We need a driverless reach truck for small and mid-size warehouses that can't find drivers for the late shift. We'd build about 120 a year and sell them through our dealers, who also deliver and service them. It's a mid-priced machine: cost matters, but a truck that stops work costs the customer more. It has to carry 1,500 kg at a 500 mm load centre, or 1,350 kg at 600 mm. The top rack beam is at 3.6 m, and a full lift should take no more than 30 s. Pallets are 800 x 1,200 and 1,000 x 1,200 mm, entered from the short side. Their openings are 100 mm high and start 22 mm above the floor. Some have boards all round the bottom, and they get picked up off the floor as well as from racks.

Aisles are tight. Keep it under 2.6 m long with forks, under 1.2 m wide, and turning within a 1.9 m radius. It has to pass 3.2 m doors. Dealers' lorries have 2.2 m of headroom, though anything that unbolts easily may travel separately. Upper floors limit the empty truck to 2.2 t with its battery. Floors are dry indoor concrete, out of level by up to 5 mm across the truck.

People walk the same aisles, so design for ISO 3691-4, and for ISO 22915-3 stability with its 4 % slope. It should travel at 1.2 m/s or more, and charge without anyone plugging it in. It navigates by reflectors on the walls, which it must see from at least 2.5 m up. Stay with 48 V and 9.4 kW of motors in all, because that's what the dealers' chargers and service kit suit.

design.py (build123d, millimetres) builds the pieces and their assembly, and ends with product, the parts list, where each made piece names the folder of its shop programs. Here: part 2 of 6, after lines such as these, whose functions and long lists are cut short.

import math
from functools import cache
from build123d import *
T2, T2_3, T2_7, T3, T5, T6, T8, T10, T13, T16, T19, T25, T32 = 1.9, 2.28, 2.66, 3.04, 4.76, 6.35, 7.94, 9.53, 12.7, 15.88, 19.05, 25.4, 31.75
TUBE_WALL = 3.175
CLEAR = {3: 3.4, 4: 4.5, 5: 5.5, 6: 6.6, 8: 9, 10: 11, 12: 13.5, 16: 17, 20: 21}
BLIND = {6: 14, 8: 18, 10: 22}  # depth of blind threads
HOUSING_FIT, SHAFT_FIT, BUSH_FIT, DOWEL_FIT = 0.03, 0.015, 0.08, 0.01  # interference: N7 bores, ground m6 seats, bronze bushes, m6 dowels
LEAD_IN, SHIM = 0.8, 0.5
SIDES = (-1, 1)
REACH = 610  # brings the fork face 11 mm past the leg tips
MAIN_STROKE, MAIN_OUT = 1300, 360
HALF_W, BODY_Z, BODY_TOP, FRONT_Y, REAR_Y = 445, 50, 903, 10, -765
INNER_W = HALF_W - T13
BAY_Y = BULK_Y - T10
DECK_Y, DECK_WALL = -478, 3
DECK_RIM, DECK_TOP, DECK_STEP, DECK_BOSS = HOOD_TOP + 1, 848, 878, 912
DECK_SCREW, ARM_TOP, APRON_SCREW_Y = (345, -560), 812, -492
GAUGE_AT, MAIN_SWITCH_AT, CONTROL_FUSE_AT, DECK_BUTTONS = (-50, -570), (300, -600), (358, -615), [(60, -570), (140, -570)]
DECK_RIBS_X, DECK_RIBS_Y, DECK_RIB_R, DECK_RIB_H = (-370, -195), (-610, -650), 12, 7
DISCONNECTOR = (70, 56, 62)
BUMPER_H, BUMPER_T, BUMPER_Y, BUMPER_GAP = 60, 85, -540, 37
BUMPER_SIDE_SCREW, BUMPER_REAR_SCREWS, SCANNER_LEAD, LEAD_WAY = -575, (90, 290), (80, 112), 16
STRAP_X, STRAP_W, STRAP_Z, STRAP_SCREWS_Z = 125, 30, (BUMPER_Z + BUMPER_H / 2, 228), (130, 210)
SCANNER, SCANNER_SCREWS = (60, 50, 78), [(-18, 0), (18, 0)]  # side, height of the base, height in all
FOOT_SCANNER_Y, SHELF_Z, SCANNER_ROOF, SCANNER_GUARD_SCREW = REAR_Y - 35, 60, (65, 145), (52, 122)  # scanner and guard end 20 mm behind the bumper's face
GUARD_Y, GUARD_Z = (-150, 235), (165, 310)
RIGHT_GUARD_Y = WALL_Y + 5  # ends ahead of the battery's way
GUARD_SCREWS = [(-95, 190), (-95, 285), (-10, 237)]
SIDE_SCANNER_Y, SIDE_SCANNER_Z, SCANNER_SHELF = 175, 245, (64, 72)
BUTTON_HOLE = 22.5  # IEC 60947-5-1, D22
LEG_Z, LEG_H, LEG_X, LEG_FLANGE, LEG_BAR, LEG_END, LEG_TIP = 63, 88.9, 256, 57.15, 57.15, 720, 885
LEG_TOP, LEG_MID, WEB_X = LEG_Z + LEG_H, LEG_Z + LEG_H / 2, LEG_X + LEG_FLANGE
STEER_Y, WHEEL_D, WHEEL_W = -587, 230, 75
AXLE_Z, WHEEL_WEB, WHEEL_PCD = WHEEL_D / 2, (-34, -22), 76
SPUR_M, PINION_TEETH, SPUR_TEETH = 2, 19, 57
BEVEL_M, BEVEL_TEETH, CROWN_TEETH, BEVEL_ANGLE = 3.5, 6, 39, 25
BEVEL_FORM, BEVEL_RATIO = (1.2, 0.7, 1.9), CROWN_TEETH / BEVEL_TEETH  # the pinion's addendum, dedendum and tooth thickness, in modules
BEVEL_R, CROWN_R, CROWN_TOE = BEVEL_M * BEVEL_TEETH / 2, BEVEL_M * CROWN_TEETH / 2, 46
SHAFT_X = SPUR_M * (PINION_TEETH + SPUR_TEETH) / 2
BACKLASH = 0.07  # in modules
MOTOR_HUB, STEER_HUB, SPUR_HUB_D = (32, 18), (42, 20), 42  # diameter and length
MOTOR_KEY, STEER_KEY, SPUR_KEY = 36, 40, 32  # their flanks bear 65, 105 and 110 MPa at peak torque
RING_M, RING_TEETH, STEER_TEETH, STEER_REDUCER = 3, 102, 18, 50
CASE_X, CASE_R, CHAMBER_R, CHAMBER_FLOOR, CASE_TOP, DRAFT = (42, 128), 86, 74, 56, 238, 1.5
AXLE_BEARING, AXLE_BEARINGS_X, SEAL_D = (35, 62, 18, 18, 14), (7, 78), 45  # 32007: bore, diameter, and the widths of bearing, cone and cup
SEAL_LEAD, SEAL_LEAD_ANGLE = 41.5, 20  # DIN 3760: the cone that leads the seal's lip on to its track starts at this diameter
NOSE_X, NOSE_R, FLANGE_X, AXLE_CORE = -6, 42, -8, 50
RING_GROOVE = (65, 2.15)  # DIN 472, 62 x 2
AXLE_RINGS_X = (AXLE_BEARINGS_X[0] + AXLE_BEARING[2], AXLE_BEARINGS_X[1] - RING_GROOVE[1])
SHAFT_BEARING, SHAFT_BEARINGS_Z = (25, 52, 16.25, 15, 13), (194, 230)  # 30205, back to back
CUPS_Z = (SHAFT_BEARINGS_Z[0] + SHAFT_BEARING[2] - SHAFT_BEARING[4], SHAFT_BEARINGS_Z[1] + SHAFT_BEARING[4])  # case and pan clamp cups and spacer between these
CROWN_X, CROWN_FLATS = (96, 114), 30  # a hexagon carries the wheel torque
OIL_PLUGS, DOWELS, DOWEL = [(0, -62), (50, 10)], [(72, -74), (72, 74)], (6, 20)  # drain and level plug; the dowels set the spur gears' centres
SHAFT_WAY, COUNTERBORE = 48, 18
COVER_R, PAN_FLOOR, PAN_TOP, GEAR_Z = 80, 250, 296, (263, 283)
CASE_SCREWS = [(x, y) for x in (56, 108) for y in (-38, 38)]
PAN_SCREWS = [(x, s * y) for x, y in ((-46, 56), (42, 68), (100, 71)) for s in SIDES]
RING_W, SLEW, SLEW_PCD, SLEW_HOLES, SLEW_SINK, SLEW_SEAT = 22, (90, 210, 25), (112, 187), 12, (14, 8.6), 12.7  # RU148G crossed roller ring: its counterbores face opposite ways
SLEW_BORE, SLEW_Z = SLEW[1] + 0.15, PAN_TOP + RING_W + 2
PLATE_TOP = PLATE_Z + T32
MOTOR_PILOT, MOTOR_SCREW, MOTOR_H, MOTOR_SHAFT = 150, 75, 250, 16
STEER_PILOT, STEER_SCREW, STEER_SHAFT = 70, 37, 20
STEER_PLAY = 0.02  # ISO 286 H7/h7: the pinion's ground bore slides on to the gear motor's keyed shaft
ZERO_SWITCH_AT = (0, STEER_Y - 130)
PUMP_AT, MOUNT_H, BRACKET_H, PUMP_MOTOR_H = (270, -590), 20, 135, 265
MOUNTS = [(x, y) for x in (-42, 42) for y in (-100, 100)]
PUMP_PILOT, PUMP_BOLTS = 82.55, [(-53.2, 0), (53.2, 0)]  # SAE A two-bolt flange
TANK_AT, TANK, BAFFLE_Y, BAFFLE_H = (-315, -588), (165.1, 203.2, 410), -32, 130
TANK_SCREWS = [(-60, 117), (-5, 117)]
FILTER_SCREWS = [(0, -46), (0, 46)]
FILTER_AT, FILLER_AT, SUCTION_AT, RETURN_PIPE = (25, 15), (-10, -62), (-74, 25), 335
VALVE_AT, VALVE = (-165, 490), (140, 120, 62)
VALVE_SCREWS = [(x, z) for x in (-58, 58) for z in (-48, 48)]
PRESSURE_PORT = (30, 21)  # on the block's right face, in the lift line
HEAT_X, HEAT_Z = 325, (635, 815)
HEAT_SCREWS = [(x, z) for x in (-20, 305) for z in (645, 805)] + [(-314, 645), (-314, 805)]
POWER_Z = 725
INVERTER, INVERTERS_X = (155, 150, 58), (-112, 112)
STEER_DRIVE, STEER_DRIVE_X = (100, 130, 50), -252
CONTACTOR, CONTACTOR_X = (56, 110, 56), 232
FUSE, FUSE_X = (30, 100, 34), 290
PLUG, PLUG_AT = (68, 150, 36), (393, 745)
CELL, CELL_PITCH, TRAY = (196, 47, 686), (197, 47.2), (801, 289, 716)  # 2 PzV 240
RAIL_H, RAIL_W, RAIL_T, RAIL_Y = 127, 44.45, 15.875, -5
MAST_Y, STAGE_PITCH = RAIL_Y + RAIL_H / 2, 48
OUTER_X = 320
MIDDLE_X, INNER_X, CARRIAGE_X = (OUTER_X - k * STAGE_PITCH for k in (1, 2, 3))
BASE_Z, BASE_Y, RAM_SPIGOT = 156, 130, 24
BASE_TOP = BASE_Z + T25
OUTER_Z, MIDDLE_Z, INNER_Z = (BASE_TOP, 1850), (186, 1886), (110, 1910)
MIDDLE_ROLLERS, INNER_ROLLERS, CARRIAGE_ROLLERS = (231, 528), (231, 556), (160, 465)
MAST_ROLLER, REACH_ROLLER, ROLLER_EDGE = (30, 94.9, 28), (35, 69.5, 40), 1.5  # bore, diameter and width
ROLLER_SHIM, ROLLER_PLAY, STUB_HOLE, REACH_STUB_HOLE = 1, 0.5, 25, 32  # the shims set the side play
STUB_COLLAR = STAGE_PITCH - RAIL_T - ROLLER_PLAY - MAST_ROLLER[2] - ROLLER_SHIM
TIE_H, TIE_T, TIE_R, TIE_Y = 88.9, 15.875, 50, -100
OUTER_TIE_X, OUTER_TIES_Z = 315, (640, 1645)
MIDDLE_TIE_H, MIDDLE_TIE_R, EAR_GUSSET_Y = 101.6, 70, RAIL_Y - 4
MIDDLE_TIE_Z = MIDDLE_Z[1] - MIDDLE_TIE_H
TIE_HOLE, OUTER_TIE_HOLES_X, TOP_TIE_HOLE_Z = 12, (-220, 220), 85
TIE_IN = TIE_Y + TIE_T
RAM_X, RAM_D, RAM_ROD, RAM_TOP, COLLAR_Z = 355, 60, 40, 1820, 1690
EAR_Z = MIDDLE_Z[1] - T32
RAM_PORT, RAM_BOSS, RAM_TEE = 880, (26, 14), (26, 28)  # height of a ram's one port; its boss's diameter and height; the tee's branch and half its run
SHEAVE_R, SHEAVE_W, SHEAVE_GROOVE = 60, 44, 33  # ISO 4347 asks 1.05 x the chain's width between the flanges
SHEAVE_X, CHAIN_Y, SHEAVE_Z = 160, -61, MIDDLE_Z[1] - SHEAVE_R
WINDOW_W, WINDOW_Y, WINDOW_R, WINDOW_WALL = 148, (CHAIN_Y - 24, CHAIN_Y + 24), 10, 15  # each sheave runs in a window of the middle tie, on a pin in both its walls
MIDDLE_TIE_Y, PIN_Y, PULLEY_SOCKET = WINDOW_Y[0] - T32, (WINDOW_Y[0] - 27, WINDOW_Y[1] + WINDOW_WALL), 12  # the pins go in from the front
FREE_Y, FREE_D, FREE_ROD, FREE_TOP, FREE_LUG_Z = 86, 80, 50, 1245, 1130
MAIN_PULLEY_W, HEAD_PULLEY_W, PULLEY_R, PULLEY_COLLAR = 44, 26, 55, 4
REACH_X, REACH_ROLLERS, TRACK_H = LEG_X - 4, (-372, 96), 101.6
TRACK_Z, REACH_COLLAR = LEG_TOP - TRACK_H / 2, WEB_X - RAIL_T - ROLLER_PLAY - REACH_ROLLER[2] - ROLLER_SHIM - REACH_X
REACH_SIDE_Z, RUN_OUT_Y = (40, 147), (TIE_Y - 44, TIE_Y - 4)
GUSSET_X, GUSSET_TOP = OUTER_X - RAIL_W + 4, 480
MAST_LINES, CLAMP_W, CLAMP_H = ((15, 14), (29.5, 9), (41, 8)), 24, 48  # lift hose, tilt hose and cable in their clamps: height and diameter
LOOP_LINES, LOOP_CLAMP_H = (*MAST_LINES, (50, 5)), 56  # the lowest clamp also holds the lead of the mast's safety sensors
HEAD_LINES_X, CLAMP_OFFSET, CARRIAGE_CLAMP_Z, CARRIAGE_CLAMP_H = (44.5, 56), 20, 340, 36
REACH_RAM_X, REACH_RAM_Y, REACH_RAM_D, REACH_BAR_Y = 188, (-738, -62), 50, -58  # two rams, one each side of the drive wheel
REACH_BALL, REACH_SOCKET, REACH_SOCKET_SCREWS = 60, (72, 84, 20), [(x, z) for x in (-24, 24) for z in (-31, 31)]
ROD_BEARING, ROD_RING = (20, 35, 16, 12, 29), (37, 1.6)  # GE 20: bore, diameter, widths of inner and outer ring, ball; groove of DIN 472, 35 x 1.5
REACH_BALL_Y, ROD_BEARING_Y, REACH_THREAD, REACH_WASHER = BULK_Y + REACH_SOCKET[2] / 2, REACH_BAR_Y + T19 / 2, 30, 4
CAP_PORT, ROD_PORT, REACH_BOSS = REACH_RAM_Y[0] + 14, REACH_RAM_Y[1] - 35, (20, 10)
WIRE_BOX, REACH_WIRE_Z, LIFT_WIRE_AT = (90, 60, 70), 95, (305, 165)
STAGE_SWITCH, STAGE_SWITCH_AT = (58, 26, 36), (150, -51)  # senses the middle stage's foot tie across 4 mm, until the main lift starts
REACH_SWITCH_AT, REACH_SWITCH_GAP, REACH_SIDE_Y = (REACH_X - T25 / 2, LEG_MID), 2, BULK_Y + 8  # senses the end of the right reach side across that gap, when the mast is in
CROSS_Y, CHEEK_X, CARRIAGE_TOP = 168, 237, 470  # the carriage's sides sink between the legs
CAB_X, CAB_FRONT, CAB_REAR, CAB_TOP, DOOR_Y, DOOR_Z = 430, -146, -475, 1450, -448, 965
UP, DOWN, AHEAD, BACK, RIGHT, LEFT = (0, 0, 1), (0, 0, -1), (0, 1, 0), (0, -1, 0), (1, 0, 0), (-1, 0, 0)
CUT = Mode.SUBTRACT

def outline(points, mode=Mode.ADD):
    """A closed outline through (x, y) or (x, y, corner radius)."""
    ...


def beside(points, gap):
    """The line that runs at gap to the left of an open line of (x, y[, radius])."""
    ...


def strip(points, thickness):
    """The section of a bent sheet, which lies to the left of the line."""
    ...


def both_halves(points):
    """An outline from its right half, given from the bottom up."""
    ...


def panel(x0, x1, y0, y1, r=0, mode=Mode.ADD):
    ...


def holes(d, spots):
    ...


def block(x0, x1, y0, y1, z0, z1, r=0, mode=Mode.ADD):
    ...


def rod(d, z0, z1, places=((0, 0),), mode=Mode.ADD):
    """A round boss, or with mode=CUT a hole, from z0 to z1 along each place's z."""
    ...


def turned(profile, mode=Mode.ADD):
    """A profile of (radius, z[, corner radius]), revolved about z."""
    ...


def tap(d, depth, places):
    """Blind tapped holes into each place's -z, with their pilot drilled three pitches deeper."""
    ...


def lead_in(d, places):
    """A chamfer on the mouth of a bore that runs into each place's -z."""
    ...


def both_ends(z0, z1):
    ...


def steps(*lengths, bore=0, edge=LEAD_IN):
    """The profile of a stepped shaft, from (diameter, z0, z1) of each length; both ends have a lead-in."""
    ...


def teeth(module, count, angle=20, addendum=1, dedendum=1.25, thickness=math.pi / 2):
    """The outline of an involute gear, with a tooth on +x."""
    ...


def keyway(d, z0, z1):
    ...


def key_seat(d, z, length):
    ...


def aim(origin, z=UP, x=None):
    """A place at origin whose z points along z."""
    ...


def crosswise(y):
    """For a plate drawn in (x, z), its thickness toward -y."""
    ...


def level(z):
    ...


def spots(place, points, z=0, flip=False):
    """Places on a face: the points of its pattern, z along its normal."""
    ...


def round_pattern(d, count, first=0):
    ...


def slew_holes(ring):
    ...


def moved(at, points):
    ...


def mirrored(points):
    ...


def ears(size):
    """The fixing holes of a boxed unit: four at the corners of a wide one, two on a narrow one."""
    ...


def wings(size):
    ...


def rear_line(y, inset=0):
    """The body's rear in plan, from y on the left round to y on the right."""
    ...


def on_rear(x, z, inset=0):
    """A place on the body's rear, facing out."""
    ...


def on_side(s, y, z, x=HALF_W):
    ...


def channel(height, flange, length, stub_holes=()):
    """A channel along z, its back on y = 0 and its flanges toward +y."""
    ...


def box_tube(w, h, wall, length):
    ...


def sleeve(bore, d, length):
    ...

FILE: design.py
def deck_form(inset, below=0):
    """The deck's outside; with its wall as inset, the inside and so the forming plug."""
    slope = math.tan(math.radians(4))
    rim = inset - below * slope
    plan = [(x, y + 1, r) for x, y, r in rear_line(DECK_Y, T13 + 0.5 + rim)[1:-1]]
    with BuildPart() as p:
        with BuildSketch(Plane.XY.offset(DECK_RIM - below)):
            outline([*plan, (-plan[0][0], DECK_Y - rim, 30 - rim), (plan[0][0], DECK_Y - rim, 30 - rim)])
        extrude(amount=DECK_TOP - inset - DECK_RIM + below, taper=4)
        fillet(p.edges().group_by(Axis.Z)[-1], 16 - inset)
        for z0, z1, half, y0, y1, r in ((DECK_TOP, DECK_STEP, 392, -692, DECK_Y - 26, 60), (DECK_STEP, DECK_BOSS, 180, -668, DECK_Y - 50, 45)):
            gap = inset * math.tan(math.radians(37.5))
            with BuildSketch(Plane.XY.offset(z0 - inset)):
                panel(gap - half, half - gap, y0 + gap, y1 - gap, r - gap)
            extrude(amount=z1 - z0, taper=15)
            fillet(p.edges().group_by(Axis.Z)[-1], 9 - inset)
            step = p.faces().filter_by(Plane.XY).group_by(Axis.Z)[-2][0]
            fillet(step.inner_wires()[0].edges(), 4 + inset)
        r, (x0, x1) = DECK_RIB_R - inset, DECK_RIBS_X
        with BuildPart(mode=Mode.PRIVATE) as rib:
            turned([(0, x0 + inset), (r, x0 + inset, r), (r, x1 - inset, r), (0, x1 - inset)])
        with Locations(*(aim((0, y, DECK_STEP + DECK_RIB_H - DECK_RIB_R), RIGHT, DOWN) for y in DECK_RIBS_Y)):
            add(rib.part)
    return p.part


def make_deck():
    with BuildPart() as p:
        add(deck_form(0))
        add(deck_form(DECK_WALL, 2), mode=CUT)
        rod(BUTTON_HOLE, DECK_TOP, DECK_BOSS, [GAUGE_AT, MAIN_SWITCH_AT, CONTROL_FUSE_AT, *DECK_BUTTONS], CUT)
        rod(CLEAR[6], DECK_TOP, DECK_BOSS, mirrored([DECK_SCREW]), CUT)
    return p.part


def make_apron():
    """Closes the bay between deck and cabinet; two tabs lie on the deck arms."""
    y, edge = CAB_REAR + T2, INNER_W - 1
    with BuildPart() as p:
        with BuildSketch(Plane(crosswise(y))):
            panel(-edge, edge, ARM_TOP + 6, BODY_TOP - 1, 3)
        extrude(amount=T2)
        for s in SIDES:
            with BuildSketch(Plane.YZ.offset(s * DECK_SCREW[0] - 15)):
                strip([(APRON_SCREW_Y - 10, ARM_TOP), (y, ARM_TOP, 2 * T2), (y, ARM_TOP + 6)], T2)
            extrude(amount=30)
        rod(CLEAR[6], ARM_TOP, ARM_TOP + T2, mirrored([(DECK_SCREW[0], APRON_SCREW_Y)]), CUT)
    return p.part


def bumper_screws(s, z):
    return [on_side(s, BUMPER_SIDE_SCREW, z), *(on_rear(s * x, z) for x in BUMPER_REAR_SCREWS)]


def make_bumper():
    line = [(BUMPER_GAP, REAR_Y), *rear_line(BUMPER_Y)[3:]]
    with BuildPart() as p:
        with BuildSketch(Plane.XY.offset(-BUMPER_H / 2)):
            strip(beside(line, -BUMPER_T), BUMPER_T)
        extrude(amount=BUMPER_H)
        face = Wire([Edge.make_line(a[:2], b[:2]) for a, b in zip(line, line[1:])])
        fillet([e for e in p.edges().filter_by(Plane.XY) if min(face.distance_to((v.X, v.Y, 0)) for v in e.vertices()) > BUMPER_T / 2], 18)
        rod(CLEAR[6], -1, BUMPER_T, bumper_screws(1, 0), CUT)
        rod(12, 4, BUMPER_T + 1, bumper_screws(1, 0), CUT)
    return p.part


def make_bumper_strap():
    with BuildPart() as p:
        with BuildSketch():
            panel(-STRAP_W / 2, STRAP_W / 2, *STRAP_Z, 2)
            holes(CLEAR[6], [(0, z) for z in STRAP_SCREWS_Z])
        extrude(amount=T5)
    return p.part


def make_scanner_guard():
    """The foot scanner stands on its lower flange, between the bumpers; the upper one is its roof."""
    (wide, roof), narrow, edge = SCANNER_ROOF, BUMPER_GAP - 4, FOOT_SCANNER_Y - SCANNER[0] / 2
    with BuildPart() as p:
        with BuildSketch(Plane.YZ.offset(-wide)):
            strip([(edge, SHELF_Z - T3), (REAR_Y, SHELF_Z - T3, 2 * T3), (REAR_Y, roof + T3, 2 * T3), (edge, roof + T3)], T3)
        extrude(amount=2 * wide)
        for x in (-wide, narrow):
            block(x, x + wide - narrow, edge, REAR_Y, SHELF_Z - T3, STRAP_Z[0] + 4, mode=CUT)
        with BuildSketch(Plane.XY.offset(roof)):
            for s in SIDES:
                outline([(s * wide, edge + 20), (s * (wide - 20), edge), (s * wide, edge)])
        extrude(amount=T3, mode=CUT)
        rod(CLEAR[6], 0, T3, [on_rear(*at) for at in mirrored([SCANNER_GUARD_SCREW])], CUT)
        rod(CLEAR[4], SHELF_Z - T3, SHELF_Z, moved((0, FOOT_SCANNER_Y), SCANNER_SCREWS), CUT)
    return p.part


def side_guard(rear):
    """The scanner's shelf is welded into the notch at its front."""
    (low, top), front, notch = GUARD_Z, GUARD_Y[1], (SIDE_SCANNER_Y - SCANNER_SHELF[1] / 2, SIDE_SCANNER_Z + T5)
    with BuildPart() as p:
        with BuildSketch():
            outline([(rear, low, 6), (notch[0], low, 6), notch, (front, notch[1]), (front, top, 6), (rear, top, 6)])
            holes(CLEAR[8], GUARD_SCREWS)
        extrude(amount=T5)
    return p.part


def make_side_guard():
    return side_guard(GUARD_Y[0])


def make_right_guard():
    return side_guard(RIGHT_GUARD_Y)


def make_scanner_shelf():
    with BuildPart() as p:
        with BuildSketch():
            RectangleRounded(*SCANNER_SHELF, 6)
            holes(CLEAR[4], SCANNER_SCREWS)
        extrude(amount=T5)
    return p.part


def safety_scanner():
    side, base, height = SCANNER
    with BuildPart() as p:
        block(-side / 2, side / 2, -side / 2, side / 2, 0, base, 6)
        turned([(0, base), (side / 2 - 2, base), (side / 2 - 6, height, 3), (0, height)])
        tap(4, 8, spots(Pos(), SCANNER_SCREWS, flip=True))
    return p.part


def make_foot_scanner():
    return safety_scanner()


def make_side_scanner():
    return safety_scanner()


def panel_device(profile):
    """A control or lamp for a D22 hole: its front on z = 0, its threaded neck behind."""
    with BuildPart() as p:
        turned([(0, -16), (11, -16), (11, 0), *profile])
    return p.part


def make_stop_collar():
    with BuildPart() as p:
        add(panel_device([(40, 0), (45, 36, 1), (41, 36, 1), (37, 5), (0, 5)]))
        rod(36, -50, 50, [aim((0, 0, 40), RIGHT)], CUT)
    return p.part


def make_stop_knob():
    with BuildPart() as p:
        turned([(0, 5), (11, 5), (11, 20), (21, 20, 2), (21, 34, 8), (0, 34)])
    return p.part


def make_sounder():
    return panel_device([(43, 0), (42, 9, 4), (29, 9, 2), (27, 3), (20, 3), (16, 8, 3), (0, 8)])


def make_main_switch():
    return panel_device([(16, 0), (16, 6), (9, 6), (9, 14), (22, 14, 2), (22, 27, 7), (0, 27)])


def make_disconnector():
    w, d, h = DISCONNECTOR
    with BuildPart() as p:
        block(-w / 2, w / 2, -d / 2, d / 2, -h, 0, 5)
        rod(22, -16, 0, mode=CUT)
    return p.part


def make_control_fuse():
    return panel_device([(14, 0), (14, 4), (11, 4), (11, 22, 3), (0, 22)])


def make_charge_gauge():
    return panel_device([(28, 0), (27, 12, 3), (22, 12), (22, 10), (0, 10)])


def make_status_lamp():
    return panel_device([(30, 0), (30, 14), (28, 14), (28, 74, 22), (0, 74)])


def make_push_button():
    return panel_device([(15, 0), (14.5, 9, 1), (11.5, 9), (11.5, 11, 1), (0, 11)])


def make_selector():
    with BuildPart() as p:
        add(panel_device([(15, 0), (14.5, 11, 1), (0, 11)]))
        block(-4, 4, -14, 14, 11, 27, 3)
    return p.part


def make_key_switch():
    with BuildPart() as p:
        add(panel_device([(20, 0), (19, 5), (14, 5), (13, 16, 2), (0, 16)]))
        block(-1.5, 1.5, -12, 12, 16, 40, 1)
    return p.part


def make_contact_block():
    with BuildPart() as p:
        rod(30, -16, 0)
        rod(28, -26, -16)
        rod(22, -16, 0, mode=CUT)
    return p.part


# ---------------------------------------------------------------- drive and steering
def on_case_top(points):
    """The gear case is drawn in (y, z), with its own z along the axle."""
    return [aim((y, CASE_TOP, x), AHEAD) for x, y in points]


def gear_case_casting(stock=0):
    """The gear case as it leaves the sand, with stock on its cover face and its top."""
    face, lean = CASE_X[1] + stock, math.tan(math.radians(2))
    grow = stock * math.tan(math.radians(DRAFT))
    with BuildPart() as p:
        with BuildSketch(Plane.XY.offset(face)):
            r = CASE_R + grow
            outline(both_halves([(r, AXLE_Z - r, r), (r, AXLE_Z + 30, 60), (60 + grow, CASE_TOP + 5 + grow, 4)]))
        extrude(amount=CASE_X[0] - face, taper=DRAFT)
        fillet(p.edges().group_by(Axis.Z)[0], 3)
        with BuildPart(mode=Mode.PRIVATE) as nose:
            turned([(0, NOSE_X), (NOSE_R, NOSE_X, 3), (NOSE_R + (CASE_X[0] - NOSE_X) * lean, CASE_X[0], 6), (NOSE_R + 12, CASE_X[0]), (NOSE_R + 12, CASE_X[0] + 2), (0, CASE_X[0] + 2)])
        with BuildPart(mode=Mode.PRIVATE) as chamber:
            boss = CROWN_X[0] + stock
            turned([(0, face), (0, NOSE_X), (AXLE_CORE / 2 - 2, NOSE_X), (AXLE_CORE / 2, boss), (41 - stock * lean, boss), (41 + (CROWN_X[0] - CHAMBER_FLOOR) * lean, CHAMBER_FLOOR, 5),
                    (CHAMBER_R - (CASE_X[1] - CHAMBER_FLOOR) * lean, CHAMBER_FLOOR, 5), (CHAMBER_R + stock * lean, face)])
        with Locations((0, AXLE_Z)):
            add(nose.part)
            add(chamber.part, mode=CUT)
    return p.part


def make_gear_case():
    with BuildPart() as p:
        add(gear_case_casting())
        block(-CASE_R, CASE_R, CASE_TOP, CASE_TOP + 10, *CASE_X, mode=CUT)
        rod(AXLE_BEARING[1] - HOUSING_FIT, NOSE_X, CASE_X[1], [(0, AXLE_Z)], CUT)
        lead_in(AXLE_BEARING[1] - HOUSING_FIT, [Pos(0, AXLE_Z, CROWN_X[0]), aim((0, AXLE_Z, NOSE_X), DOWN)])
        for x in AXLE_RINGS_X:
            rod(RING_GROOVE[0], x, x + RING_GROOVE[1], [(0, AXLE_Z)], CUT)
        rod(SHAFT_BEARING[1], 0, CUPS_Z[0] - CASE_TOP, on_case_top([(SHAFT_X, 0)]), CUT)
        lead_in(SHAFT_BEARING[1], on_case_top([(SHAFT_X, 0)]))
        rod(SHAFT_WAY, 0, AXLE_Z + 60 - CASE_TOP, on_case_top([(SHAFT_X, 0)]), CUT)
        tap(10, BLIND[10], on_case_top(CASE_SCREWS))
        tap(6, BLIND[6], spots(level(CASE_X[1]), moved((0, AXLE_Z), round_pattern(2 * COVER_R, 6, 30))))
    return p.part


def make_case_cover():
    with BuildPart() as p:
        with BuildSketch():
            Circle(CASE_R + 2)
            holes(CLEAR[6], round_pattern(2 * COVER_R, 6, 30))
            holes(14, OIL_PLUGS)
        extrude(amount=T5)
    return p.part


def make_oil_plug():
    with BuildPart() as p:
        rod(14, -8, 0)
        with BuildSketch():
            RegularPolygon(3.5, 6, major_radius=False)
        extrude(amount=-5, mode=CUT)
    return p.part


def gear_pan_casting(stock=0):
    """The gear pan as it leaves the sand, with stock on its rim and its underside."""
    top, grow = PAN_TOP + stock, stock * math.tan(math.radians(DRAFT))
    half = [(-62 - grow, 70 + grow, 16), (120 + grow, 88 + grow, 16), (148 + grow, 30, 40)]
    with BuildPart() as p:
        with BuildSketch(Plane.XY.offset(top)):
            outline([*half, *[(x, -y, r) for x, y, r in half[::-1]]])
        extrude(amount=CASE_TOP - stock - top, taper=DRAFT)
        with BuildPart(mode=Mode.PRIVATE) as pocket:
            with BuildSketch(Plane.XY.offset(top)):
                outline([(-34 - grow, -24 - grow, 30), (SHAFT_X + 64 + grow, -97 - grow, 62), (SHAFT_X + 64 + grow, 97 + grow, 62), (-34 - grow, 24 + grow, 30)])
            extrude(amount=PAN_FLOOR + 2 - top, taper=DRAFT)
            fillet(pocket.edges().group_by(Axis.Z)[0], 3)
        add(pocket.part, mode=CUT)
    return p.part


def make_gear_pan():
    with BuildPart() as p:
        add(gear_pan_casting())
        rod(SHAFT_WAY, CASE_TOP, PAN_TOP, [(SHAFT_X, 0)], CUT)
        rod(SHAFT_BEARING[1], CASE_TOP, CUPS_Z[1], [(SHAFT_X, 0)], CUT)
        lead_in(SHAFT_BEARING[1], [aim((SHAFT_X, 0, CASE_TOP), DOWN)])
        rod(CLEAR[10], CASE_TOP, PAN_FLOOR, CASE_SCREWS, CUT)
        rod(COUNTERBORE, PAN_FLOOR, PAN_FLOOR + 5, CASE_SCREWS, CUT)
        tap(10, BLIND[10], spots(level(PAN_TOP), PAN_SCREWS))
        rod(DOWEL[0] - DOWEL_FIT, 0, -DOWEL[1] / 2, spots(level(PAN_TOP), DOWELS), CUT)
        rod(DOWEL[0] - 0.2, 0, -DOWEL[1] / 2 - 3, spots(level(PAN_TOP), DOWELS), CUT)
    return p.part


def ring_gear_blank():
    with BuildPart() as p:
        turned([(30, 0), (RING_M * (RING_TEETH + 2) / 2, 0), (RING_M * (RING_TEETH + 2) / 2, RING_W), (70, RING_W), (70, RING_W + 2),
                (SLEW[0] / 2 - 0.03, RING_W + 2), (SLEW[0] / 2 - 0.03, RING_W + 5.2), (SLEW[0] / 2 - 0.83, RING_W + 6), (30, RING_W + 6)])
    return p.part


@cache
def make_ring_gear():
    with BuildPart() as p:
        with BuildSketch():
            teeth(RING_M, RING_TEETH)
        extrude(amount=RING_W + 6)
        add(ring_gear_blank(), mode=Mode.INTERSECT)
        rod(CLEAR[10], 0, RING_W, PAN_SCREWS, CUT)
        rod(COUNTERBORE, RING_W - 11, RING_W + 6, PAN_SCREWS, CUT)
        rod(8, 0, RING_W + 2, slew_holes(0), CUT)
        rod(DOWEL[0] + 0.02, 0, RING_W, DOWELS, CUT)
        rod(12, RING_W - 8, RING_W, [(0, ZERO_SWITCH_AT[1] - STEER_Y)], CUT)  # marks straight ahead
    return p.part


def spur_gear(module, count, width, bore, hub_d, hub):
    with BuildPart() as p:
        with BuildSketch():
            teeth(module, count)
        extrude(amount=width)
        rod(hub_d, -hub, 0)
        rod(bore, -hub, width, mode=CUT)
        lead_in(bore, both_ends(-hub, width))
        keyway(bore, -hub, width)
    return p.part


def make_motor_pinion():
    return spur_gear(SPUR_M, PINION_TEETH, GEAR_Z[1] - GEAR_Z[0], MOTOR_SHAFT, *MOTOR_HUB)


def make_spur_wheel():
    return spur_gear(SPUR_M, SPUR_TEETH, GEAR_Z[1] - GEAR_Z[0], SHAFT_BEARING[0], SPUR_HUB_D, GEAR_Z[0] - SHAFT_BEARINGS_Z[1] - SHAFT_BEARING[2])


def make_steering_pinion():
    return spur_gear(RING_M, STEER_TEETH, RING_W, STEER_SHAFT, *STEER_HUB)


def drive_axle_blank():
    shoulder, end = AXLE_BEARINGS_X[0], CROWN_X[1] - 0.5
    track = shoulder - (SEAL_D - SEAL_LEAD) / 2 / math.tan(math.radians(SEAL_LEAD_ANGLE))
    profile = steps((39.95, WHEEL_WEB[0] + 2, WHEEL_WEB[1]), (100, WHEEL_WEB[1], FLANGE_X), (SEAL_D, FLANGE_X, track),
                    (AXLE_BEARING[0] + SHAFT_FIT, shoulder, CROWN_X[0] - 0.5), (AXLE_BEARING[0] - 0.6, CROWN_X[0] - 0.5, end))
    profile.insert(profile.index((SEAL_D / 2, track)) + 1, (SEAL_LEAD / 2, shoulder))
    with BuildPart() as p:
        turned(profile)
    return p.part


def make_drive_axle():
    with BuildPart() as p:
        add(drive_axle_blank())
        rod(10, WHEEL_WEB[1], FLANGE_X, round_pattern(WHEEL_PCD, 5), CUT)
        with BuildSketch(Plane.XY.offset(CROWN_X[0] - 0.5)):
            Circle(CROWN_FLATS)
            RegularPolygon(CROWN_FLATS / 2 - 0.02, 6, major_radius=False, mode=CUT)
        extrude(amount=CROWN_X[1] - CROWN_X[0], mode=CUT)
        tap(10, BLIND[10], [level(CROWN_X[1] - 0.5)])
    return p.part


def make_crown_wheel():
    (addendum, dedendum, thickness), hub = BEVEL_FORM, CROWN_X[0] + SHIM
    cone = lambda r, depth: SHAFT_X + (BEVEL_R + depth * BEVEL_M) * r / CROWN_R
    half = lambda r, depth: ((thickness + BACKLASH) / 2 - depth * math.tan(math.radians(BEVEL_ANGLE))) * BEVEL_M * r / CROWN_R
    with BuildPart() as gap:
        for r in (CROWN_TOE - 2, CROWN_R + 2):
            with BuildSketch(Plane.XZ.offset(-r)):
                outline(both_halves([(half(r, depth), cone(r, depth)) for depth in (-dedendum, addendum + 0.2)]))
        loft(ruled=True)
    with BuildPart() as p:
        turned([(0, hub), (22, hub), (22, CROWN_X[0] + 3), (CROWN_TOE, CROWN_X[0] + 3), *((r, cone(r, 0.2 - dedendum)) for r in (CROWN_TOE, CROWN_R)),
                (CROWN_R, CROWN_X[0] + 12), (26, CROWN_X[0] + 14), (26, CROWN_X[1]), (0, CROWN_X[1])])
        with PolarLocations(0, CROWN_TEETH):
            add(gap.part, mode=CUT)
        with BuildSketch(Plane.XY.offset(hub)):
            RegularPolygon(CROWN_FLATS / 2, 6, major_radius=False)
        extrude(amount=CROWN_X[1] - hub, mode=CUT)
    return p.part


def make_axle_spacer():
    """Takes the crown bolt's force between the bearing cones, and is faced to their preload."""
    return sleeve(AXLE_BEARING[0] + 0.4, 43, AXLE_BEARINGS_X[1] - AXLE_BEARINGS_X[0] - AXLE_BEARING[2])


def make_bevel_pinion():
    top, heel, seat = GEAR_Z[1] - 0.5, AXLE_Z + CROWN_R + 2, SHAFT_BEARING[0] / 2
    with BuildPart() as p:
        for z in (AXLE_Z + CROWN_TOE, heel):
            with BuildSketch(Plane.XY.offset(z)):
                teeth(BEVEL_M * (z - AXLE_Z) / CROWN_R, BEVEL_TEETH, BEVEL_ANGLE, *BEVEL_FORM)
        loft(ruled=True)
        turned([(0, heel), (15.5, heel), (15.5, SHAFT_BEARINGS_Z[0] - SHIM), (seat, SHAFT_BEARINGS_Z[0] - SHIM), (seat, top - LEAD_IN), (seat - LEAD_IN, top), (0, top)])
        key_seat(SHAFT_BEARING[0], top - 2 - SPUR_KEY / 2, SPUR_KEY)
        tap(8, 18, [level(top)])
    return p.part


def make_inner_spacer():
    """Between the cones, and faced to their preload."""
    return sleeve(SHAFT_BEARING[0] + 0.4, 31.5, SHAFT_BEARINGS_Z[1] + SHAFT_BEARING[2] - SHAFT_BEARINGS_Z[0] - 2 * SHAFT_BEARING[3])


def make_outer_spacer():
    return sleeve(45, SHAFT_BEARING[1] - 0.2, SHAFT_BEARINGS_Z[1] - SHAFT_BEARINGS_Z[0] - SHAFT_BEARING[2])


def make_drive_wheel():
    w, r = WHEEL_W / 2, WHEEL_D / 2
    with BuildPart() as p:
        turned([(20, WHEEL_WEB[0]), (76, WHEEL_WEB[0], 3), (80, -w), (r, -w, 8), (r, w, 8), (80, w), (76, WHEEL_WEB[1], 10), (20, WHEEL_WEB[1])])
        rod(CLEAR[10], *WHEEL_WEB, round_pattern(WHEEL_PCD, 5), CUT)
    return p.part


def make_slewing_inner_ring():
    with BuildPart() as p:
        turned([(SLEW[0] / 2, 0), (70, 0), (70, 7), (75.5, SLEW[2] / 2), (70, 18), (70, SLEW[2]), (SLEW[0] / 2, SLEW[2])])
        rod(CLEAR[8], 0, SLEW[2], slew_holes(0), CUT)
        rod(SLEW_SINK[0], SLEW[2] - SLEW_SINK[1], SLEW[2], slew_holes(0), CUT)
    return p.part


def make_slewing_outer_ring():
    with BuildPart() as p:
        turned([(70.05, 0.5), (76, 0.5), (76, 0), (SLEW[1] / 2, 0), (SLEW[1] / 2, SLEW[2]), (70.05, SLEW[2]), (70.05, 18), (75.55, SLEW[2] / 2), (70.05, 7)])
        rod(CLEAR[8], 0, SLEW[2], slew_holes(1), CUT)
        rod(SLEW_SINK[0], 0, SLEW_SINK[1], slew_holes(1), CUT)
    return p.part


def motor_body(d, height):
    """The black barrel of a motor, with its four tie rods."""
    rod(d, 0, height - 55)
    rod(7, 0, height - 55, round_pattern(d + 5, 4))


def end_shield(d, height, bore):
    with BuildPart() as p:
        turned([(bore / 2, height - 55), (d / 2 + 9, height - 55), (d / 2 + 9, height - 45), (d / 2 + 2, height - 43), (d / 2 + 2, height, 5), (bore / 2, height)])
        with PolarLocations(d / 2, 20), Locations((0, 0, height - 24)):
            Box(24, 11, 30, mode=CUT)
    return p.part

def make_traction_stator():
    with BuildPart() as p:
        motor_body(166, MOTOR_H)
        block(-90, 90, -90, 90, 0, 12, 15)
        rod(MOTOR_PILOT - 0.06, -5, 0)
        block(-35, 35, 70, 100, 110, 170, 5)  # terminal box
        rod(CLEAR[10], 0, 12, round_pattern(2 * MOTOR_SCREW * math.sqrt(2), 4, 45), CUT)
        rod(25.05, -5, MOTOR_H, mode=CUT)
        rod(90.6, 25, MOTOR_H - 55, mode=CUT)
    return p.part


def make_traction_end_shield():
    return end_shield(166, MOTOR_H, 25.05)


def make_traction_rotor():
    low, shoulder = GEAR_Z[0] + 0.5 - PLATE_TOP, GEAR_Z[1] + MOTOR_HUB[1] - PLATE_TOP
    with BuildPart() as p:
        turned(steps((MOTOR_SHAFT + SHAFT_FIT, low, shoulder), (25, shoulder, 25.1), (90, 25.1, MOTOR_H - 55.1), (25, MOTOR_H - 55.1, MOTOR_H + 35)))
        key_seat(MOTOR_SHAFT, shoulder - 0.5 - MOTOR_KEY / 2, MOTOR_KEY)
        tap(5, 14, [level(low) * Rot(180, 0, 0)])
    return p.part


def make_traction_brake():
    with BuildPart() as p:
        turned([(13, MOTOR_H), (72, MOTOR_H), (72, MOTOR_H + 8), (68, MOTOR_H + 8), (68, MOTOR_H + 16), (72, MOTOR_H + 16), (72, MOTOR_H + 52, 3), (26, MOTOR_H + 52), (26, MOTOR_H + 30), (13, MOTOR_H + 30)])
    return p.part


def make_steering_motor():
    with BuildPart() as p:
        turned([(12.55, -5), (STEER_PILOT / 2 - 0.03, -5), (STEER_PILOT / 2 - 0.03, 0), (40, 0), (40, 90), (44, 90), (44, 112), (41, 112), (41, 195), (44, 195), (44, 225, 3),
                (28, 225), (28, 255, 4), (0, 255), (0, 40), (20, 40), (20, 20), (12.55, 20)])
        block(-46, 46, -46, 46, 0, 10, 8)
        rod(25.1, 0, 10, mode=CUT)
        rod(CLEAR[8], 0, 10, round_pattern(2 * STEER_SCREW * math.sqrt(2), 4, 45), CUT)
    return p.part


def make_steering_shaft():
    low, shoulder = PAN_TOP + 1.5 - PLATE_TOP, PAN_TOP + 1 + RING_W + STEER_HUB[1] - PLATE_TOP
    with BuildPart() as p:
        turned(steps((STEER_SHAFT - STEER_PLAY, low, shoulder), (25, shoulder, 20.1), (39.5, 20.1, 39.9)))
        key_seat(STEER_SHAFT, shoulder - 0.5 - STEER_KEY / 2, STEER_KEY)
        tap(6, 16, [level(low) * Rot(180, 0, 0)])
    return p.part


def make_centre_switch():
    with BuildPart() as p:
        rod(12, SLEW_Z - PLATE_TOP, 22)
    return p.part


# ---------------------------------------------------------------- hydraulic supply, battery and power electrics
def make_pump_bracket():
    leg, foot = 68, 118
    with BuildPart() as p:
        with BuildSketch(Plane.YZ.offset(-72)):
            strip([(-foot, 0), (T5 - leg, 0, 2 * T5 + 1), (T5 - leg, BRACKET_H - T5, T5 + 1), (leg - T5, BRACKET_H - T5, T5 + 1), (leg - T5, 0, 2 * T5 + 1), (foot, 0)], T5)
        extrude(amount=144)
        with BuildSketch(Plane.XZ):
            outline([(-18, 38, 8), (18, 38, 8), (42, 100, 8), (-42, 100, 8)])
        extrude(amount=leg, both=True, mode=CUT)
        rod(PUMP_PILOT + 0.4, BRACKET_H - T5, BRACKET_H, mode=CUT)
        rod(CLEAR[10], BRACKET_H - T5, BRACKET_H, PUMP_BOLTS, CUT)
        rod(CLEAR[8], 0, T5, MOUNTS, CUT)
    return p.part


def make_rubber_mount():
    with BuildPart() as p:
        turned([(0, -16), (4, -16), (4, 0), (15, 0), (15, 2), (13, MOUNT_H / 2), (15, MOUNT_H - 2), (15, MOUNT_H), (0, MOUNT_H)])
        tap(8, 9, [level(MOUNT_H)])
    return p.part


def make_pump_motor():
    with BuildPart() as p:
        motor_body(166, PUMP_MOTOR_H)
        block(-35, 35, 70, 98, 40, 95, 5)  # terminal box
        rod(PUMP_PILOT + 0.1, 0, 3, mode=CUT)
        rod(16.2, 0, 25, mode=CUT)
        tap(10, 20, spots(Pos(), PUMP_BOLTS, flip=True))
    return p.part


def make_pump_end_shield():
    return end_shield(166, PUMP_MOTOR_H, 0)


def make_gear_pump():
    with BuildPart() as p:
        with BuildSketch(Plane.XY.offset(-14)):
            outline([(-95, 0, 14), (0, -54, 47), (95, 0, 14), (0, 54, 47)])
            holes(CLEAR[10], PUMP_BOLTS)
        extrude(amount=14)
        block(-40, 40, -46, 46, -112, -14, 14)
        rod(PUMP_PILOT, 0, T5 + 2)
        rod(16, 0, T5 + 22)
        rod(26, 36, 52, [aim((0, s * 24, -70), LEFT) for s in SIDES])  # suction and pressure ports
    return p.part


def make_tank_body():
    with BuildPart() as p:
        add(box_tube(TANK[0], TANK[1], TUBE_WALL, TANK[2]))
        rod(25, -5, 1, [aim((TANK[0] / 2, *SUCTION_AT), RIGHT)], CUT)
    return p.part


def make_tank_base():
    with BuildPart() as p:
        with BuildSketch():
            panel(-TANK[0] / 2 - 2, TANK[0] / 2 + 2, -TANK[1] / 2 - 2, TANK[1] / 2 + 30, 8)
            holes(CLEAR[8], TANK_SCREWS)
        extrude(amount=T5)
    return p.part


def make_tank_baffle():
    half = TANK[0] / 2 - TUBE_WALL - 1
    with BuildPart() as p:
        with BuildSketch():
            outline(both_halves([(half - 20, 0), (half, 20), (half, BAFFLE_H, 3)]))
        extrude(amount=T3)
    return p.part


def make_tank_lid():
    with BuildPart() as p:
        with BuildSketch():
            RectangleRounded(TANK[0], TANK[1], 2 * TUBE_WALL)
            holes(61, [FILTER_AT])
            holes(6, moved(FILTER_AT, FILTER_SCREWS))
            holes(22, [FILLER_AT])
        extrude(amount=T6)
    return p.part


def make_suction_boss():
    with BuildPart() as p:
        turned(steps((24.8, -3, 0), (31, 0, 8), (26, 8, 22), bore=19, edge=0.5))
    return p.part


def make_return_filter():
    with BuildPart() as p:
        turned([(0, -150), (30, -150, 5), (30, 0), (36, 0), (36, 42), (39, 42), (39, 54, 6), (0, 58)])
        rod(22, -RETURN_PIPE, -150)
        block(-12, 12, -54, 54, 0, 8, 10)
        rod(26, 30, 52, [aim((0, 0, 26), RIGHT)])
        rod(CLEAR[6], 0, 8, FILTER_SCREWS, CUT)
    return p.part


def make_filler_cap():
    with BuildPart() as p:
        turned([(0, -10), (11, -10), (11, 0), (15, 0), (15, 14), (24, 14), (24, 42, 5), (0, 42)])
    return p.part


def make_valve_block():
    w, h, d = VALVE
    with BuildPart() as p:
        block(-w / 2, w / 2, -h / 2, h / 2, 0, d, 3)
        rod(30, 0, 48, [aim((x, h / 2, d / 2), AHEAD) for x in (-51, -17, 17, 51)])  # solenoids
        rod(24, 0, 22, [aim((x, 0, d)) for x in (-25, 25)])  # relief valves
        rod(CLEAR[8], 0, d, VALVE_SCREWS, CUT)
        tap(14, 14, [pressure_port()])
    return p.part


def pressure_port():
    return aim((VALVE[0] / 2, *PRESSURE_PORT), RIGHT)


def make_pressure_sensor():
    with BuildPart() as p:
        turned([(0, -12), (7, -12), (7, 0), (10, 0), (10, 38, 2), (6, 38), (6, 48), (0, 48)])
        with BuildSketch():
            RegularPolygon(11, 6, major_radius=False)
        extrude(amount=9)
    return p.part


def make_heat_plate():
    with BuildPart() as p:
        with BuildSketch():
            panel(-HEAT_X, HEAT_X, *HEAT_Z, 6)
            holes(CLEAR[6], HEAT_SCREWS)
            for x, size in power_units():
                holes(5, moved((x, POWER_Z), ears(size)))
        extrude(amount=T8)
    return p.part


def power_units():
    return [*((x, INVERTER) for x in INVERTERS_X), (STEER_DRIVE_X, STEER_DRIVE), (CONTACTOR_X, CONTACTOR), (FUSE_X, FUSE)]


def boxed_unit(size, screw, ribs=0):
    """A unit on a flat foot, with its fixing holes above and below its case."""
    w, h, d = size
    with BuildPart() as p:
        block(-w / 2, w / 2, -h / 2, h / 2, 0, 5, 4)
        block(1 - w / 2, w / 2 - 1, 14 - h / 2, h / 2 - 14, 5, d, 5)
        rod(CLEAR[screw], 0, 5, ears(size), CUT)
        if ribs:
            with Locations((0, 0, d)), GridLocations(w / (ribs + 1), 0, ribs, 1):
                Box(w / ribs / 2.5, h - 44, 10, mode=CUT)
    return p.part


def make_inverter():
    return boxed_unit(INVERTER, 5, 5)


def make_steering_inverter():
    return boxed_unit(STEER_DRIVE, 5, 3)


def make_contactor():
    return boxed_unit(CONTACTOR, 5)


def make_main_fuse():
    return boxed_unit(FUSE, 5)


def make_battery_plug():
    return boxed_unit(PLUG, 6, 1)


def make_tray_shell():
    w, d, h = TRAY
    with BuildPart() as p:
        with BuildSketch(Plane.XZ.offset(T2_7 - d / 2)):
            strip([(-w / 2, h), (-w / 2, 0, T2_7 + 3), (w / 2, 0, T2_7 + 3), (w / 2, h)], T2_7)
        extrude(amount=d - 2 * T2_7)
        rod(18, -w / 2, w / 2, [aim((0, y, h - 18), RIGHT) for y in (-70, 70)], CUT)  # lifting holes
    return p.part


def make_pulling_eye():
    with BuildPart() as p:
        with BuildSketch():
            outline([(0, -60), (40, -25, 12), (40, 25, 12), (0, 60)])
            holes(18, [(20, 0)])
        extrude(amount=T6)
    return p.part


def make_tray_side():
    w, d, h = TRAY
    with BuildPart() as p:
        with BuildSketch():
            outline([(-w / 2, 0, T2_7 + 3), (w / 2, 0, T2_7 + 3), (w / 2, h - 35), (-w / 2, h - 35)])
        extrude(amount=T2_7)
    return p.part


def make_cell():
    w, d, h = CELL
    with BuildPart() as p:
        block(-w / 2, w / 2, -d / 2, d / 2, 0, h, 3)
        rod(26, h, h + 20, [(-55, 0), (55, 0)])
        rod(32, h, h + 14)
    return p.part


# ---------------------------------------------------------------- reach carriage and outer mast
def reach_side_blank():
    """Deepest under the mast. The weld to the base ends on a taper, and is ground to it."""
    low, top = REACH_SIDE_Z
    with BuildPart() as p:
        with BuildSketch():
            outline([(REACH_SIDE_Y, LEG_Z, 15), (RUN_OUT_Y[0] - 26, low, 200), (20, low, 100), (BASE_Y, LEG_Z, 15), (BASE_Y, BASE_Z), (RUN_OUT_Y[1], BASE_Z), (RUN_OUT_Y[0], top, 100), (REACH_SIDE_Y, top, 15)])
        extrude(amount=T25)
    return p.part


def make_reach_side():
    with BuildPart() as p:
        add(reach_side_blank())
        rod(REACH_STUB_HOLE, 0, T25, [(y, TRACK_Z) for y in REACH_ROLLERS], CUT)
    return p.part


def reach_bar_blank():
    with BuildPart() as p:
        with BuildSketch():
            panel(T25 - REACH_X, REACH_X - T25, LEG_Z, BASE_Z)
            holes(ROD_BEARING[1] - 4, mirrored([(REACH_RAM_X, LEG_MID)]))
        extrude(amount=T19)
    return p.part


def make_reach_bar():
    """A rod's bearing pushes on a shoulder, and pulls on a circlip."""
    seats, (floor, ring) = mirrored([(REACH_RAM_X, LEG_MID)]), ((T19 + s * ROD_BEARING[3]) / 2 for s in SIDES)
    with BuildPart() as p:
        add(reach_bar_blank())
        rod(ROD_BEARING[1] + 0.02, floor, T19, seats, CUT)
        rod(ROD_RING[0], ring, ring + ROD_RING[1], seats, CUT)
        lead_in(ROD_BEARING[1] + 0.02, spots(level(T19), seats))
    return p.part


def make_mast_base():
    x, y = LIFT_WIRE_AT
    slot = INNER_X + 3
    with BuildPart() as p:
        with BuildSketch():
            outline([(-330, TIE_Y, 10), (330, TIE_Y, 10), (388, 0, 20), (388, BASE_Y, 10), (x + 50, BASE_Y, 6), (x + 50, y + 35, 10), (x - 47, y + 35, 10), (x - 47, BASE_Y, 6),
                     (slot, BASE_Y), (slot, -34, 12), (-slot, -34, 12), (-slot, BASE_Y), (-388, BASE_Y, 10), (-388, 0, 20)])
            holes(RAM_SPIGOT + 0.5, mirrored([(RAM_X, MAST_Y)]))
            holes(5, moved(LIFT_WIRE_AT, wings(WIRE_BOX)) + moved(STAGE_SWITCH_AT, wings(STAGE_SWITCH)))
        extrude(amount=T25)
    return p.part


def make_mast_gusset():
    with BuildPart() as p:
        with BuildSketch():
            outline([(TIE_Y + 2, BASE_TOP), (RAIL_Y, BASE_TOP), (RAIL_Y, GUSSET_TOP), (RAIL_Y - 16, GUSSET_TOP), (TIE_Y + 2, BASE_TOP + 60, 20)])
        extrude(amount=T16)
    return p.part


def make_outer_rail():
    return channel(RAIL_H, RAIL_W, OUTER_Z[1] - OUTER_Z[0])


def make_middle_rail():
    return channel(RAIL_H, RAIL_W, MIDDLE_Z[1] - MIDDLE_Z[0], [z - MIDDLE_Z[0] for z in MIDDLE_ROLLERS])


def make_inner_rail():
    return channel(RAIL_H, RAIL_W, INNER_Z[1] - INNER_Z[0], [z - INNER_Z[0] for z in INNER_ROLLERS])


def clamp_places():
    """On an outer tie: inside its back, and outside its left leg. A clamp's z points away from the tie."""
    return [aim((CLAMP_OFFSET - PULLEY_R, TIE_IN, TIE_H / 2), AHEAD, LEFT), aim((-OUTER_TIE_X, RAIL_Y - 10, TIE_H / 2), LEFT, BACK)]


def make_outer_tie():
    """A flat bar bent round behind the rails."""
    with BuildPart() as p:
        with BuildSketch():
            strip(both_halves([(-OUTER_TIE_X, RAIL_Y), (-OUTER_TIE_X, TIE_Y, TIE_R + TIE_T / 2)]), TIE_T)
        extrude(amount=TIE_H)
        rod(6, 0, -TIE_T, clamp_places(), CUT)
        rod(TIE_HOLE, 0, TIE_T, [aim((x, TIE_Y, TIE_H / 2), AHEAD) for x in OUTER_TIE_HOLES_X], CUT)
    return p.part


def hose_clamp(lines, height):
    """A split block with its screw on the z axis; lines are the (x, z, diameter) of its bores."""
    with BuildPart() as p:
        block(-9, max(x + d / 2 for x, z, d in lines) + 2, -CLAMP_W / 2, CLAMP_W / 2, 0, height, 2)
        for x, z, d in lines:
            rod(d, -CLAMP_W / 2, CLAMP_W / 2, [aim((x, 0, z), AHEAD)], CUT)
        rod(CLEAR[6], 0, height, mode=CUT)
        rod(11, height - 8, height, mode=CUT)
    return p.part


def make_mast_clamp():
    return hose_clamp([(CLAMP_OFFSET, z, d) for z, d in MAST_LINES], CLAMP_H)


def make_loop_clamp():
    return hose_clamp([(CLAMP_OFFSET, z, d) for z, d in LOOP_LINES], LOOP_CLAMP_H)


def make_carriage_clamp():
    return hose_clamp([(HEAD_LINES_X[1] + CLAMP_OFFSET - x, CROSS_Y - FREE_Y - PULLEY_R, d) for x, (z, d) in zip(HEAD_LINES_X, MAST_LINES[1:])], CARRIAGE_CLAMP_H)


def make_chain_lug():
    x = SHEAVE_X + SHEAVE_R
    with BuildPart() as p:
        with BuildSketch():
            outline([(x - 32, TIE_IN), (x + 32, TIE_IN), (x + 20, CHAIN_Y + 21, 12), (x - 20, CHAIN_Y + 21, 12)])
            holes(CLEAR[16], [(x, CHAIN_Y)])
        extrude(amount=T19)
    return p.part


def make_ram_collar():
    notch = RAM_D / 2 + RAM_BOSS[1] + 3
    with BuildPart() as p:
        with BuildSketch():
            outline([(OUTER_X, MAST_Y - notch - 11), (RAM_X + 38, MAST_Y - notch - 11, 30), (RAM_X + 38, MAST_Y + 44, 30), (OUTER_X, MAST_Y + 44)])
            holes(RAM_D + 0.5, [(RAM_X, MAST_Y)])
            panel(RAM_X - RAM_BOSS[0] / 2 - 2, RAM_X + RAM_BOSS[0] / 2 + 2, MAST_Y - notch, MAST_Y, 4, CUT)  # the ram's port passes here
        extrude(amount=T10)
        rod(5, 0, 44, [aim((RAM_X, MAST_Y, T10 / 2), AHEAD)], CUT)
    return p.part


def roller_stub(hole, collar, roller):
    bore, d, width = roller
    with BuildPart() as p:
        turned(steps((hole - 0.2, -10, 0), (bore + 8, 0, collar), (bore + SHAFT_FIT, collar, collar + ROLLER_SHIM + width - 1.5)))
    return p.part


def make_roller_stub():
    return roller_stub(STUB_HOLE, STUB_COLLAR, MAST_ROLLER)


def make_reach_stub():
    return roller_stub(REACH_STUB_HOLE, REACH_COLLAR, REACH_ROLLER)


def make_roller(bore, d, width):
    with BuildPart() as p:
        turned([(bore / 2, 0), (d / 2, 0, ROLLER_EDGE), (d / 2, width, ROLLER_EDGE), (bore / 2, width)])
    return p.part


def barrel(d, bore, rod_d, z0, z1, floor, room):
    """A cylinder's barrel from z0 to z1, with room for piston and stroke above its floor."""
    turned([(0, z0), (d / 2, z0), (d / 2, z1 - 2), (d / 2 - 2, z1), (rod_d / 2 + 0.05, z1), (rod_d / 2 + 0.05, floor + room), (bore / 2, floor + room), (bore / 2, floor), (0, floor)])


def make_reach_barrel():
    ball, cap, gland = (y - REACH_RAM_Y[0] for y in (REACH_BALL_Y, CAP_PORT, ROD_PORT))
    port = REACH_RAM_D / 2 + REACH_BOSS[1]
    with BuildPart() as p:
        barrel(REACH_RAM_D, 40, 25, 0, REACH_RAM_Y[1] - REACH_RAM_Y[0], 10, REACH + 25)
        with Locations((0, 0, ball)):
            add(ball_ring(REACH_RAM_D - 2, REACH_BALL, REACH_SOCKET[2]))
        rod(REACH_BOSS[0], REACH_RAM_D / 2 - 4, port, [aim((0, 0, cap), BACK)])
        for s in SIDES:
            block(s * (REACH_RAM_D / 2 - 4), s * port, -22, 22, gland - 14, gland + 14, 3)  # rod-end ports
    return p.part


def ball_ring(bore, d, width):
    """The middle slice of a ball, with a bore along z."""
    with BuildPart() as p:
        Sphere(d / 2)
        rod(d + 2, -width / 2, width / 2, mode=Mode.INTERSECT)
        rod(bore, -width / 2, width / 2, mode=CUT)
    return p.part


def make_reach_socket():
    w, h, d = (size / 2 for size in REACH_SOCKET)
    with BuildPart() as p:
        block(-w, w, -h, h, -d, d, 8)
        Sphere(REACH_BALL / 2 + 0.03, mode=CUT)
        rod(CLEAR[10], -d, d, REACH_SOCKET_SCREWS, CUT)
    return p.part


def make_reach_rod():
    shoulder, seat = (ROD_BEARING_Y + s * ROD_BEARING[2] / 2 - REACH_RAM_Y[0] for s in SIDES)
    with BuildPart() as p:
        turned(steps((39.9, 10, 35), (25, 35, shoulder), (ROD_BEARING[0], shoulder, seat + REACH_THREAD)))
    return p.part


def make_rod_bearing_inner():
    bore, d, inner, outer, ball = ROD_BEARING
    return ball_ring(bore + 0.02, ball, inner)


def make_rod_bearing_outer():
    bore, d, inner, outer, ball = ROD_BEARING
    with BuildPart() as p:
        rod(d, -outer / 2, outer / 2)
        Sphere(ball / 2 + 0.02, mode=CUT)
    return p.part


def ram_port():
    return aim((0, -RAM_D / 2 - RAM_BOSS[1], RAM_PORT - BASE_TOP), BACK)


def make_side_ram_barrel():
    with BuildPart() as p:
        barrel(RAM_D, 50, RAM_ROD, 0, RAM_TOP - BASE_TOP, 40, MAIN_STROKE + 60)
        rod(RAM_SPIGOT, -15, 0)
        rod(RAM_BOSS[0], -RAM_BOSS[1] - 4, 0, [ram_port()])  # the hose-burst valve sits in this boss
        rod(14, -14, 0, [ram_port()], CUT)
    return p.part


def make_ram_tee():
    branch, run = RAM_TEE
    with BuildPart() as p:
        rod(14, -12, branch)
        with BuildSketch():
            RegularPolygon(9.5, 6, major_radius=False)
        extrude(amount=8)
        rod(18, -run, run, [aim((0, 0, branch), AHEAD)])
    return p.part


def make_side_ram_rod():
    with BuildPart() as p:
        turned(steps((49.9, 40, 100), (RAM_ROD, 100, EAR_Z - BASE_TOP)))
        tap(10, 22, [level(EAR_Z - BASE_TOP)])
    return p.part


def make_wire_sensor():
    w, h, d = WIRE_BOX
    with BuildPart() as p:
        block(-w / 2, w / 2, -h / 2, h / 2, 0, 4, 5)
        block(16 - w / 2, w / 2 - 16, -h / 2, h / 2, 4, d - 10, 8)
        rod(12, d - 10, d)
        rod(CLEAR[5], 0, 4, wings(WIRE_BOX), CUT)
    return p.part


def make_stage_switch():
    w, d, h = STAGE_SWITCH
    with BuildPart() as p:
        block(-w / 2, w / 2, -d / 2, d / 2, 0, 4, 4)
        block(15 - w / 2, w / 2 - 15, -d / 2, d / 2, 4, h, 2)
        rod(CLEAR[5], 0, 4, wings(STAGE_SWITCH), CUT)
    return p.part


def make_reach_switch():
    with BuildPart() as p:
        rod(12, BAY_Y - REACH_SIDE_Y + REACH_SWITCH_GAP, 28)
    return p.part


# ---------------------------------------------------------------- middle and inner stage
def middle_tie_blank():
    (rear, front), inner, outer = WINDOW_Y, SHEAVE_X - WINDOW_W / 2, SHEAVE_X + WINDOW_W / 2
    with BuildPart() as p:
        with BuildSketch():
            outline(both_halves([(MIDDLE_X, MIDDLE_TIE_Y, MIDDLE_TIE_R), (MIDDLE_X, RAIL_Y), (outer - 2, RAIL_Y), (outer - 6, front + WINDOW_WALL, 8), (inner - 18, front + WINDOW_WALL, 10), (inner - 18, rear, 6)]))
        extrude(amount=MIDDLE_TIE_H)
    return p.part


def on_middle_tie(x):
    return aim((x, 0, SHEAVE_Z - MIDDLE_TIE_Z), AHEAD)
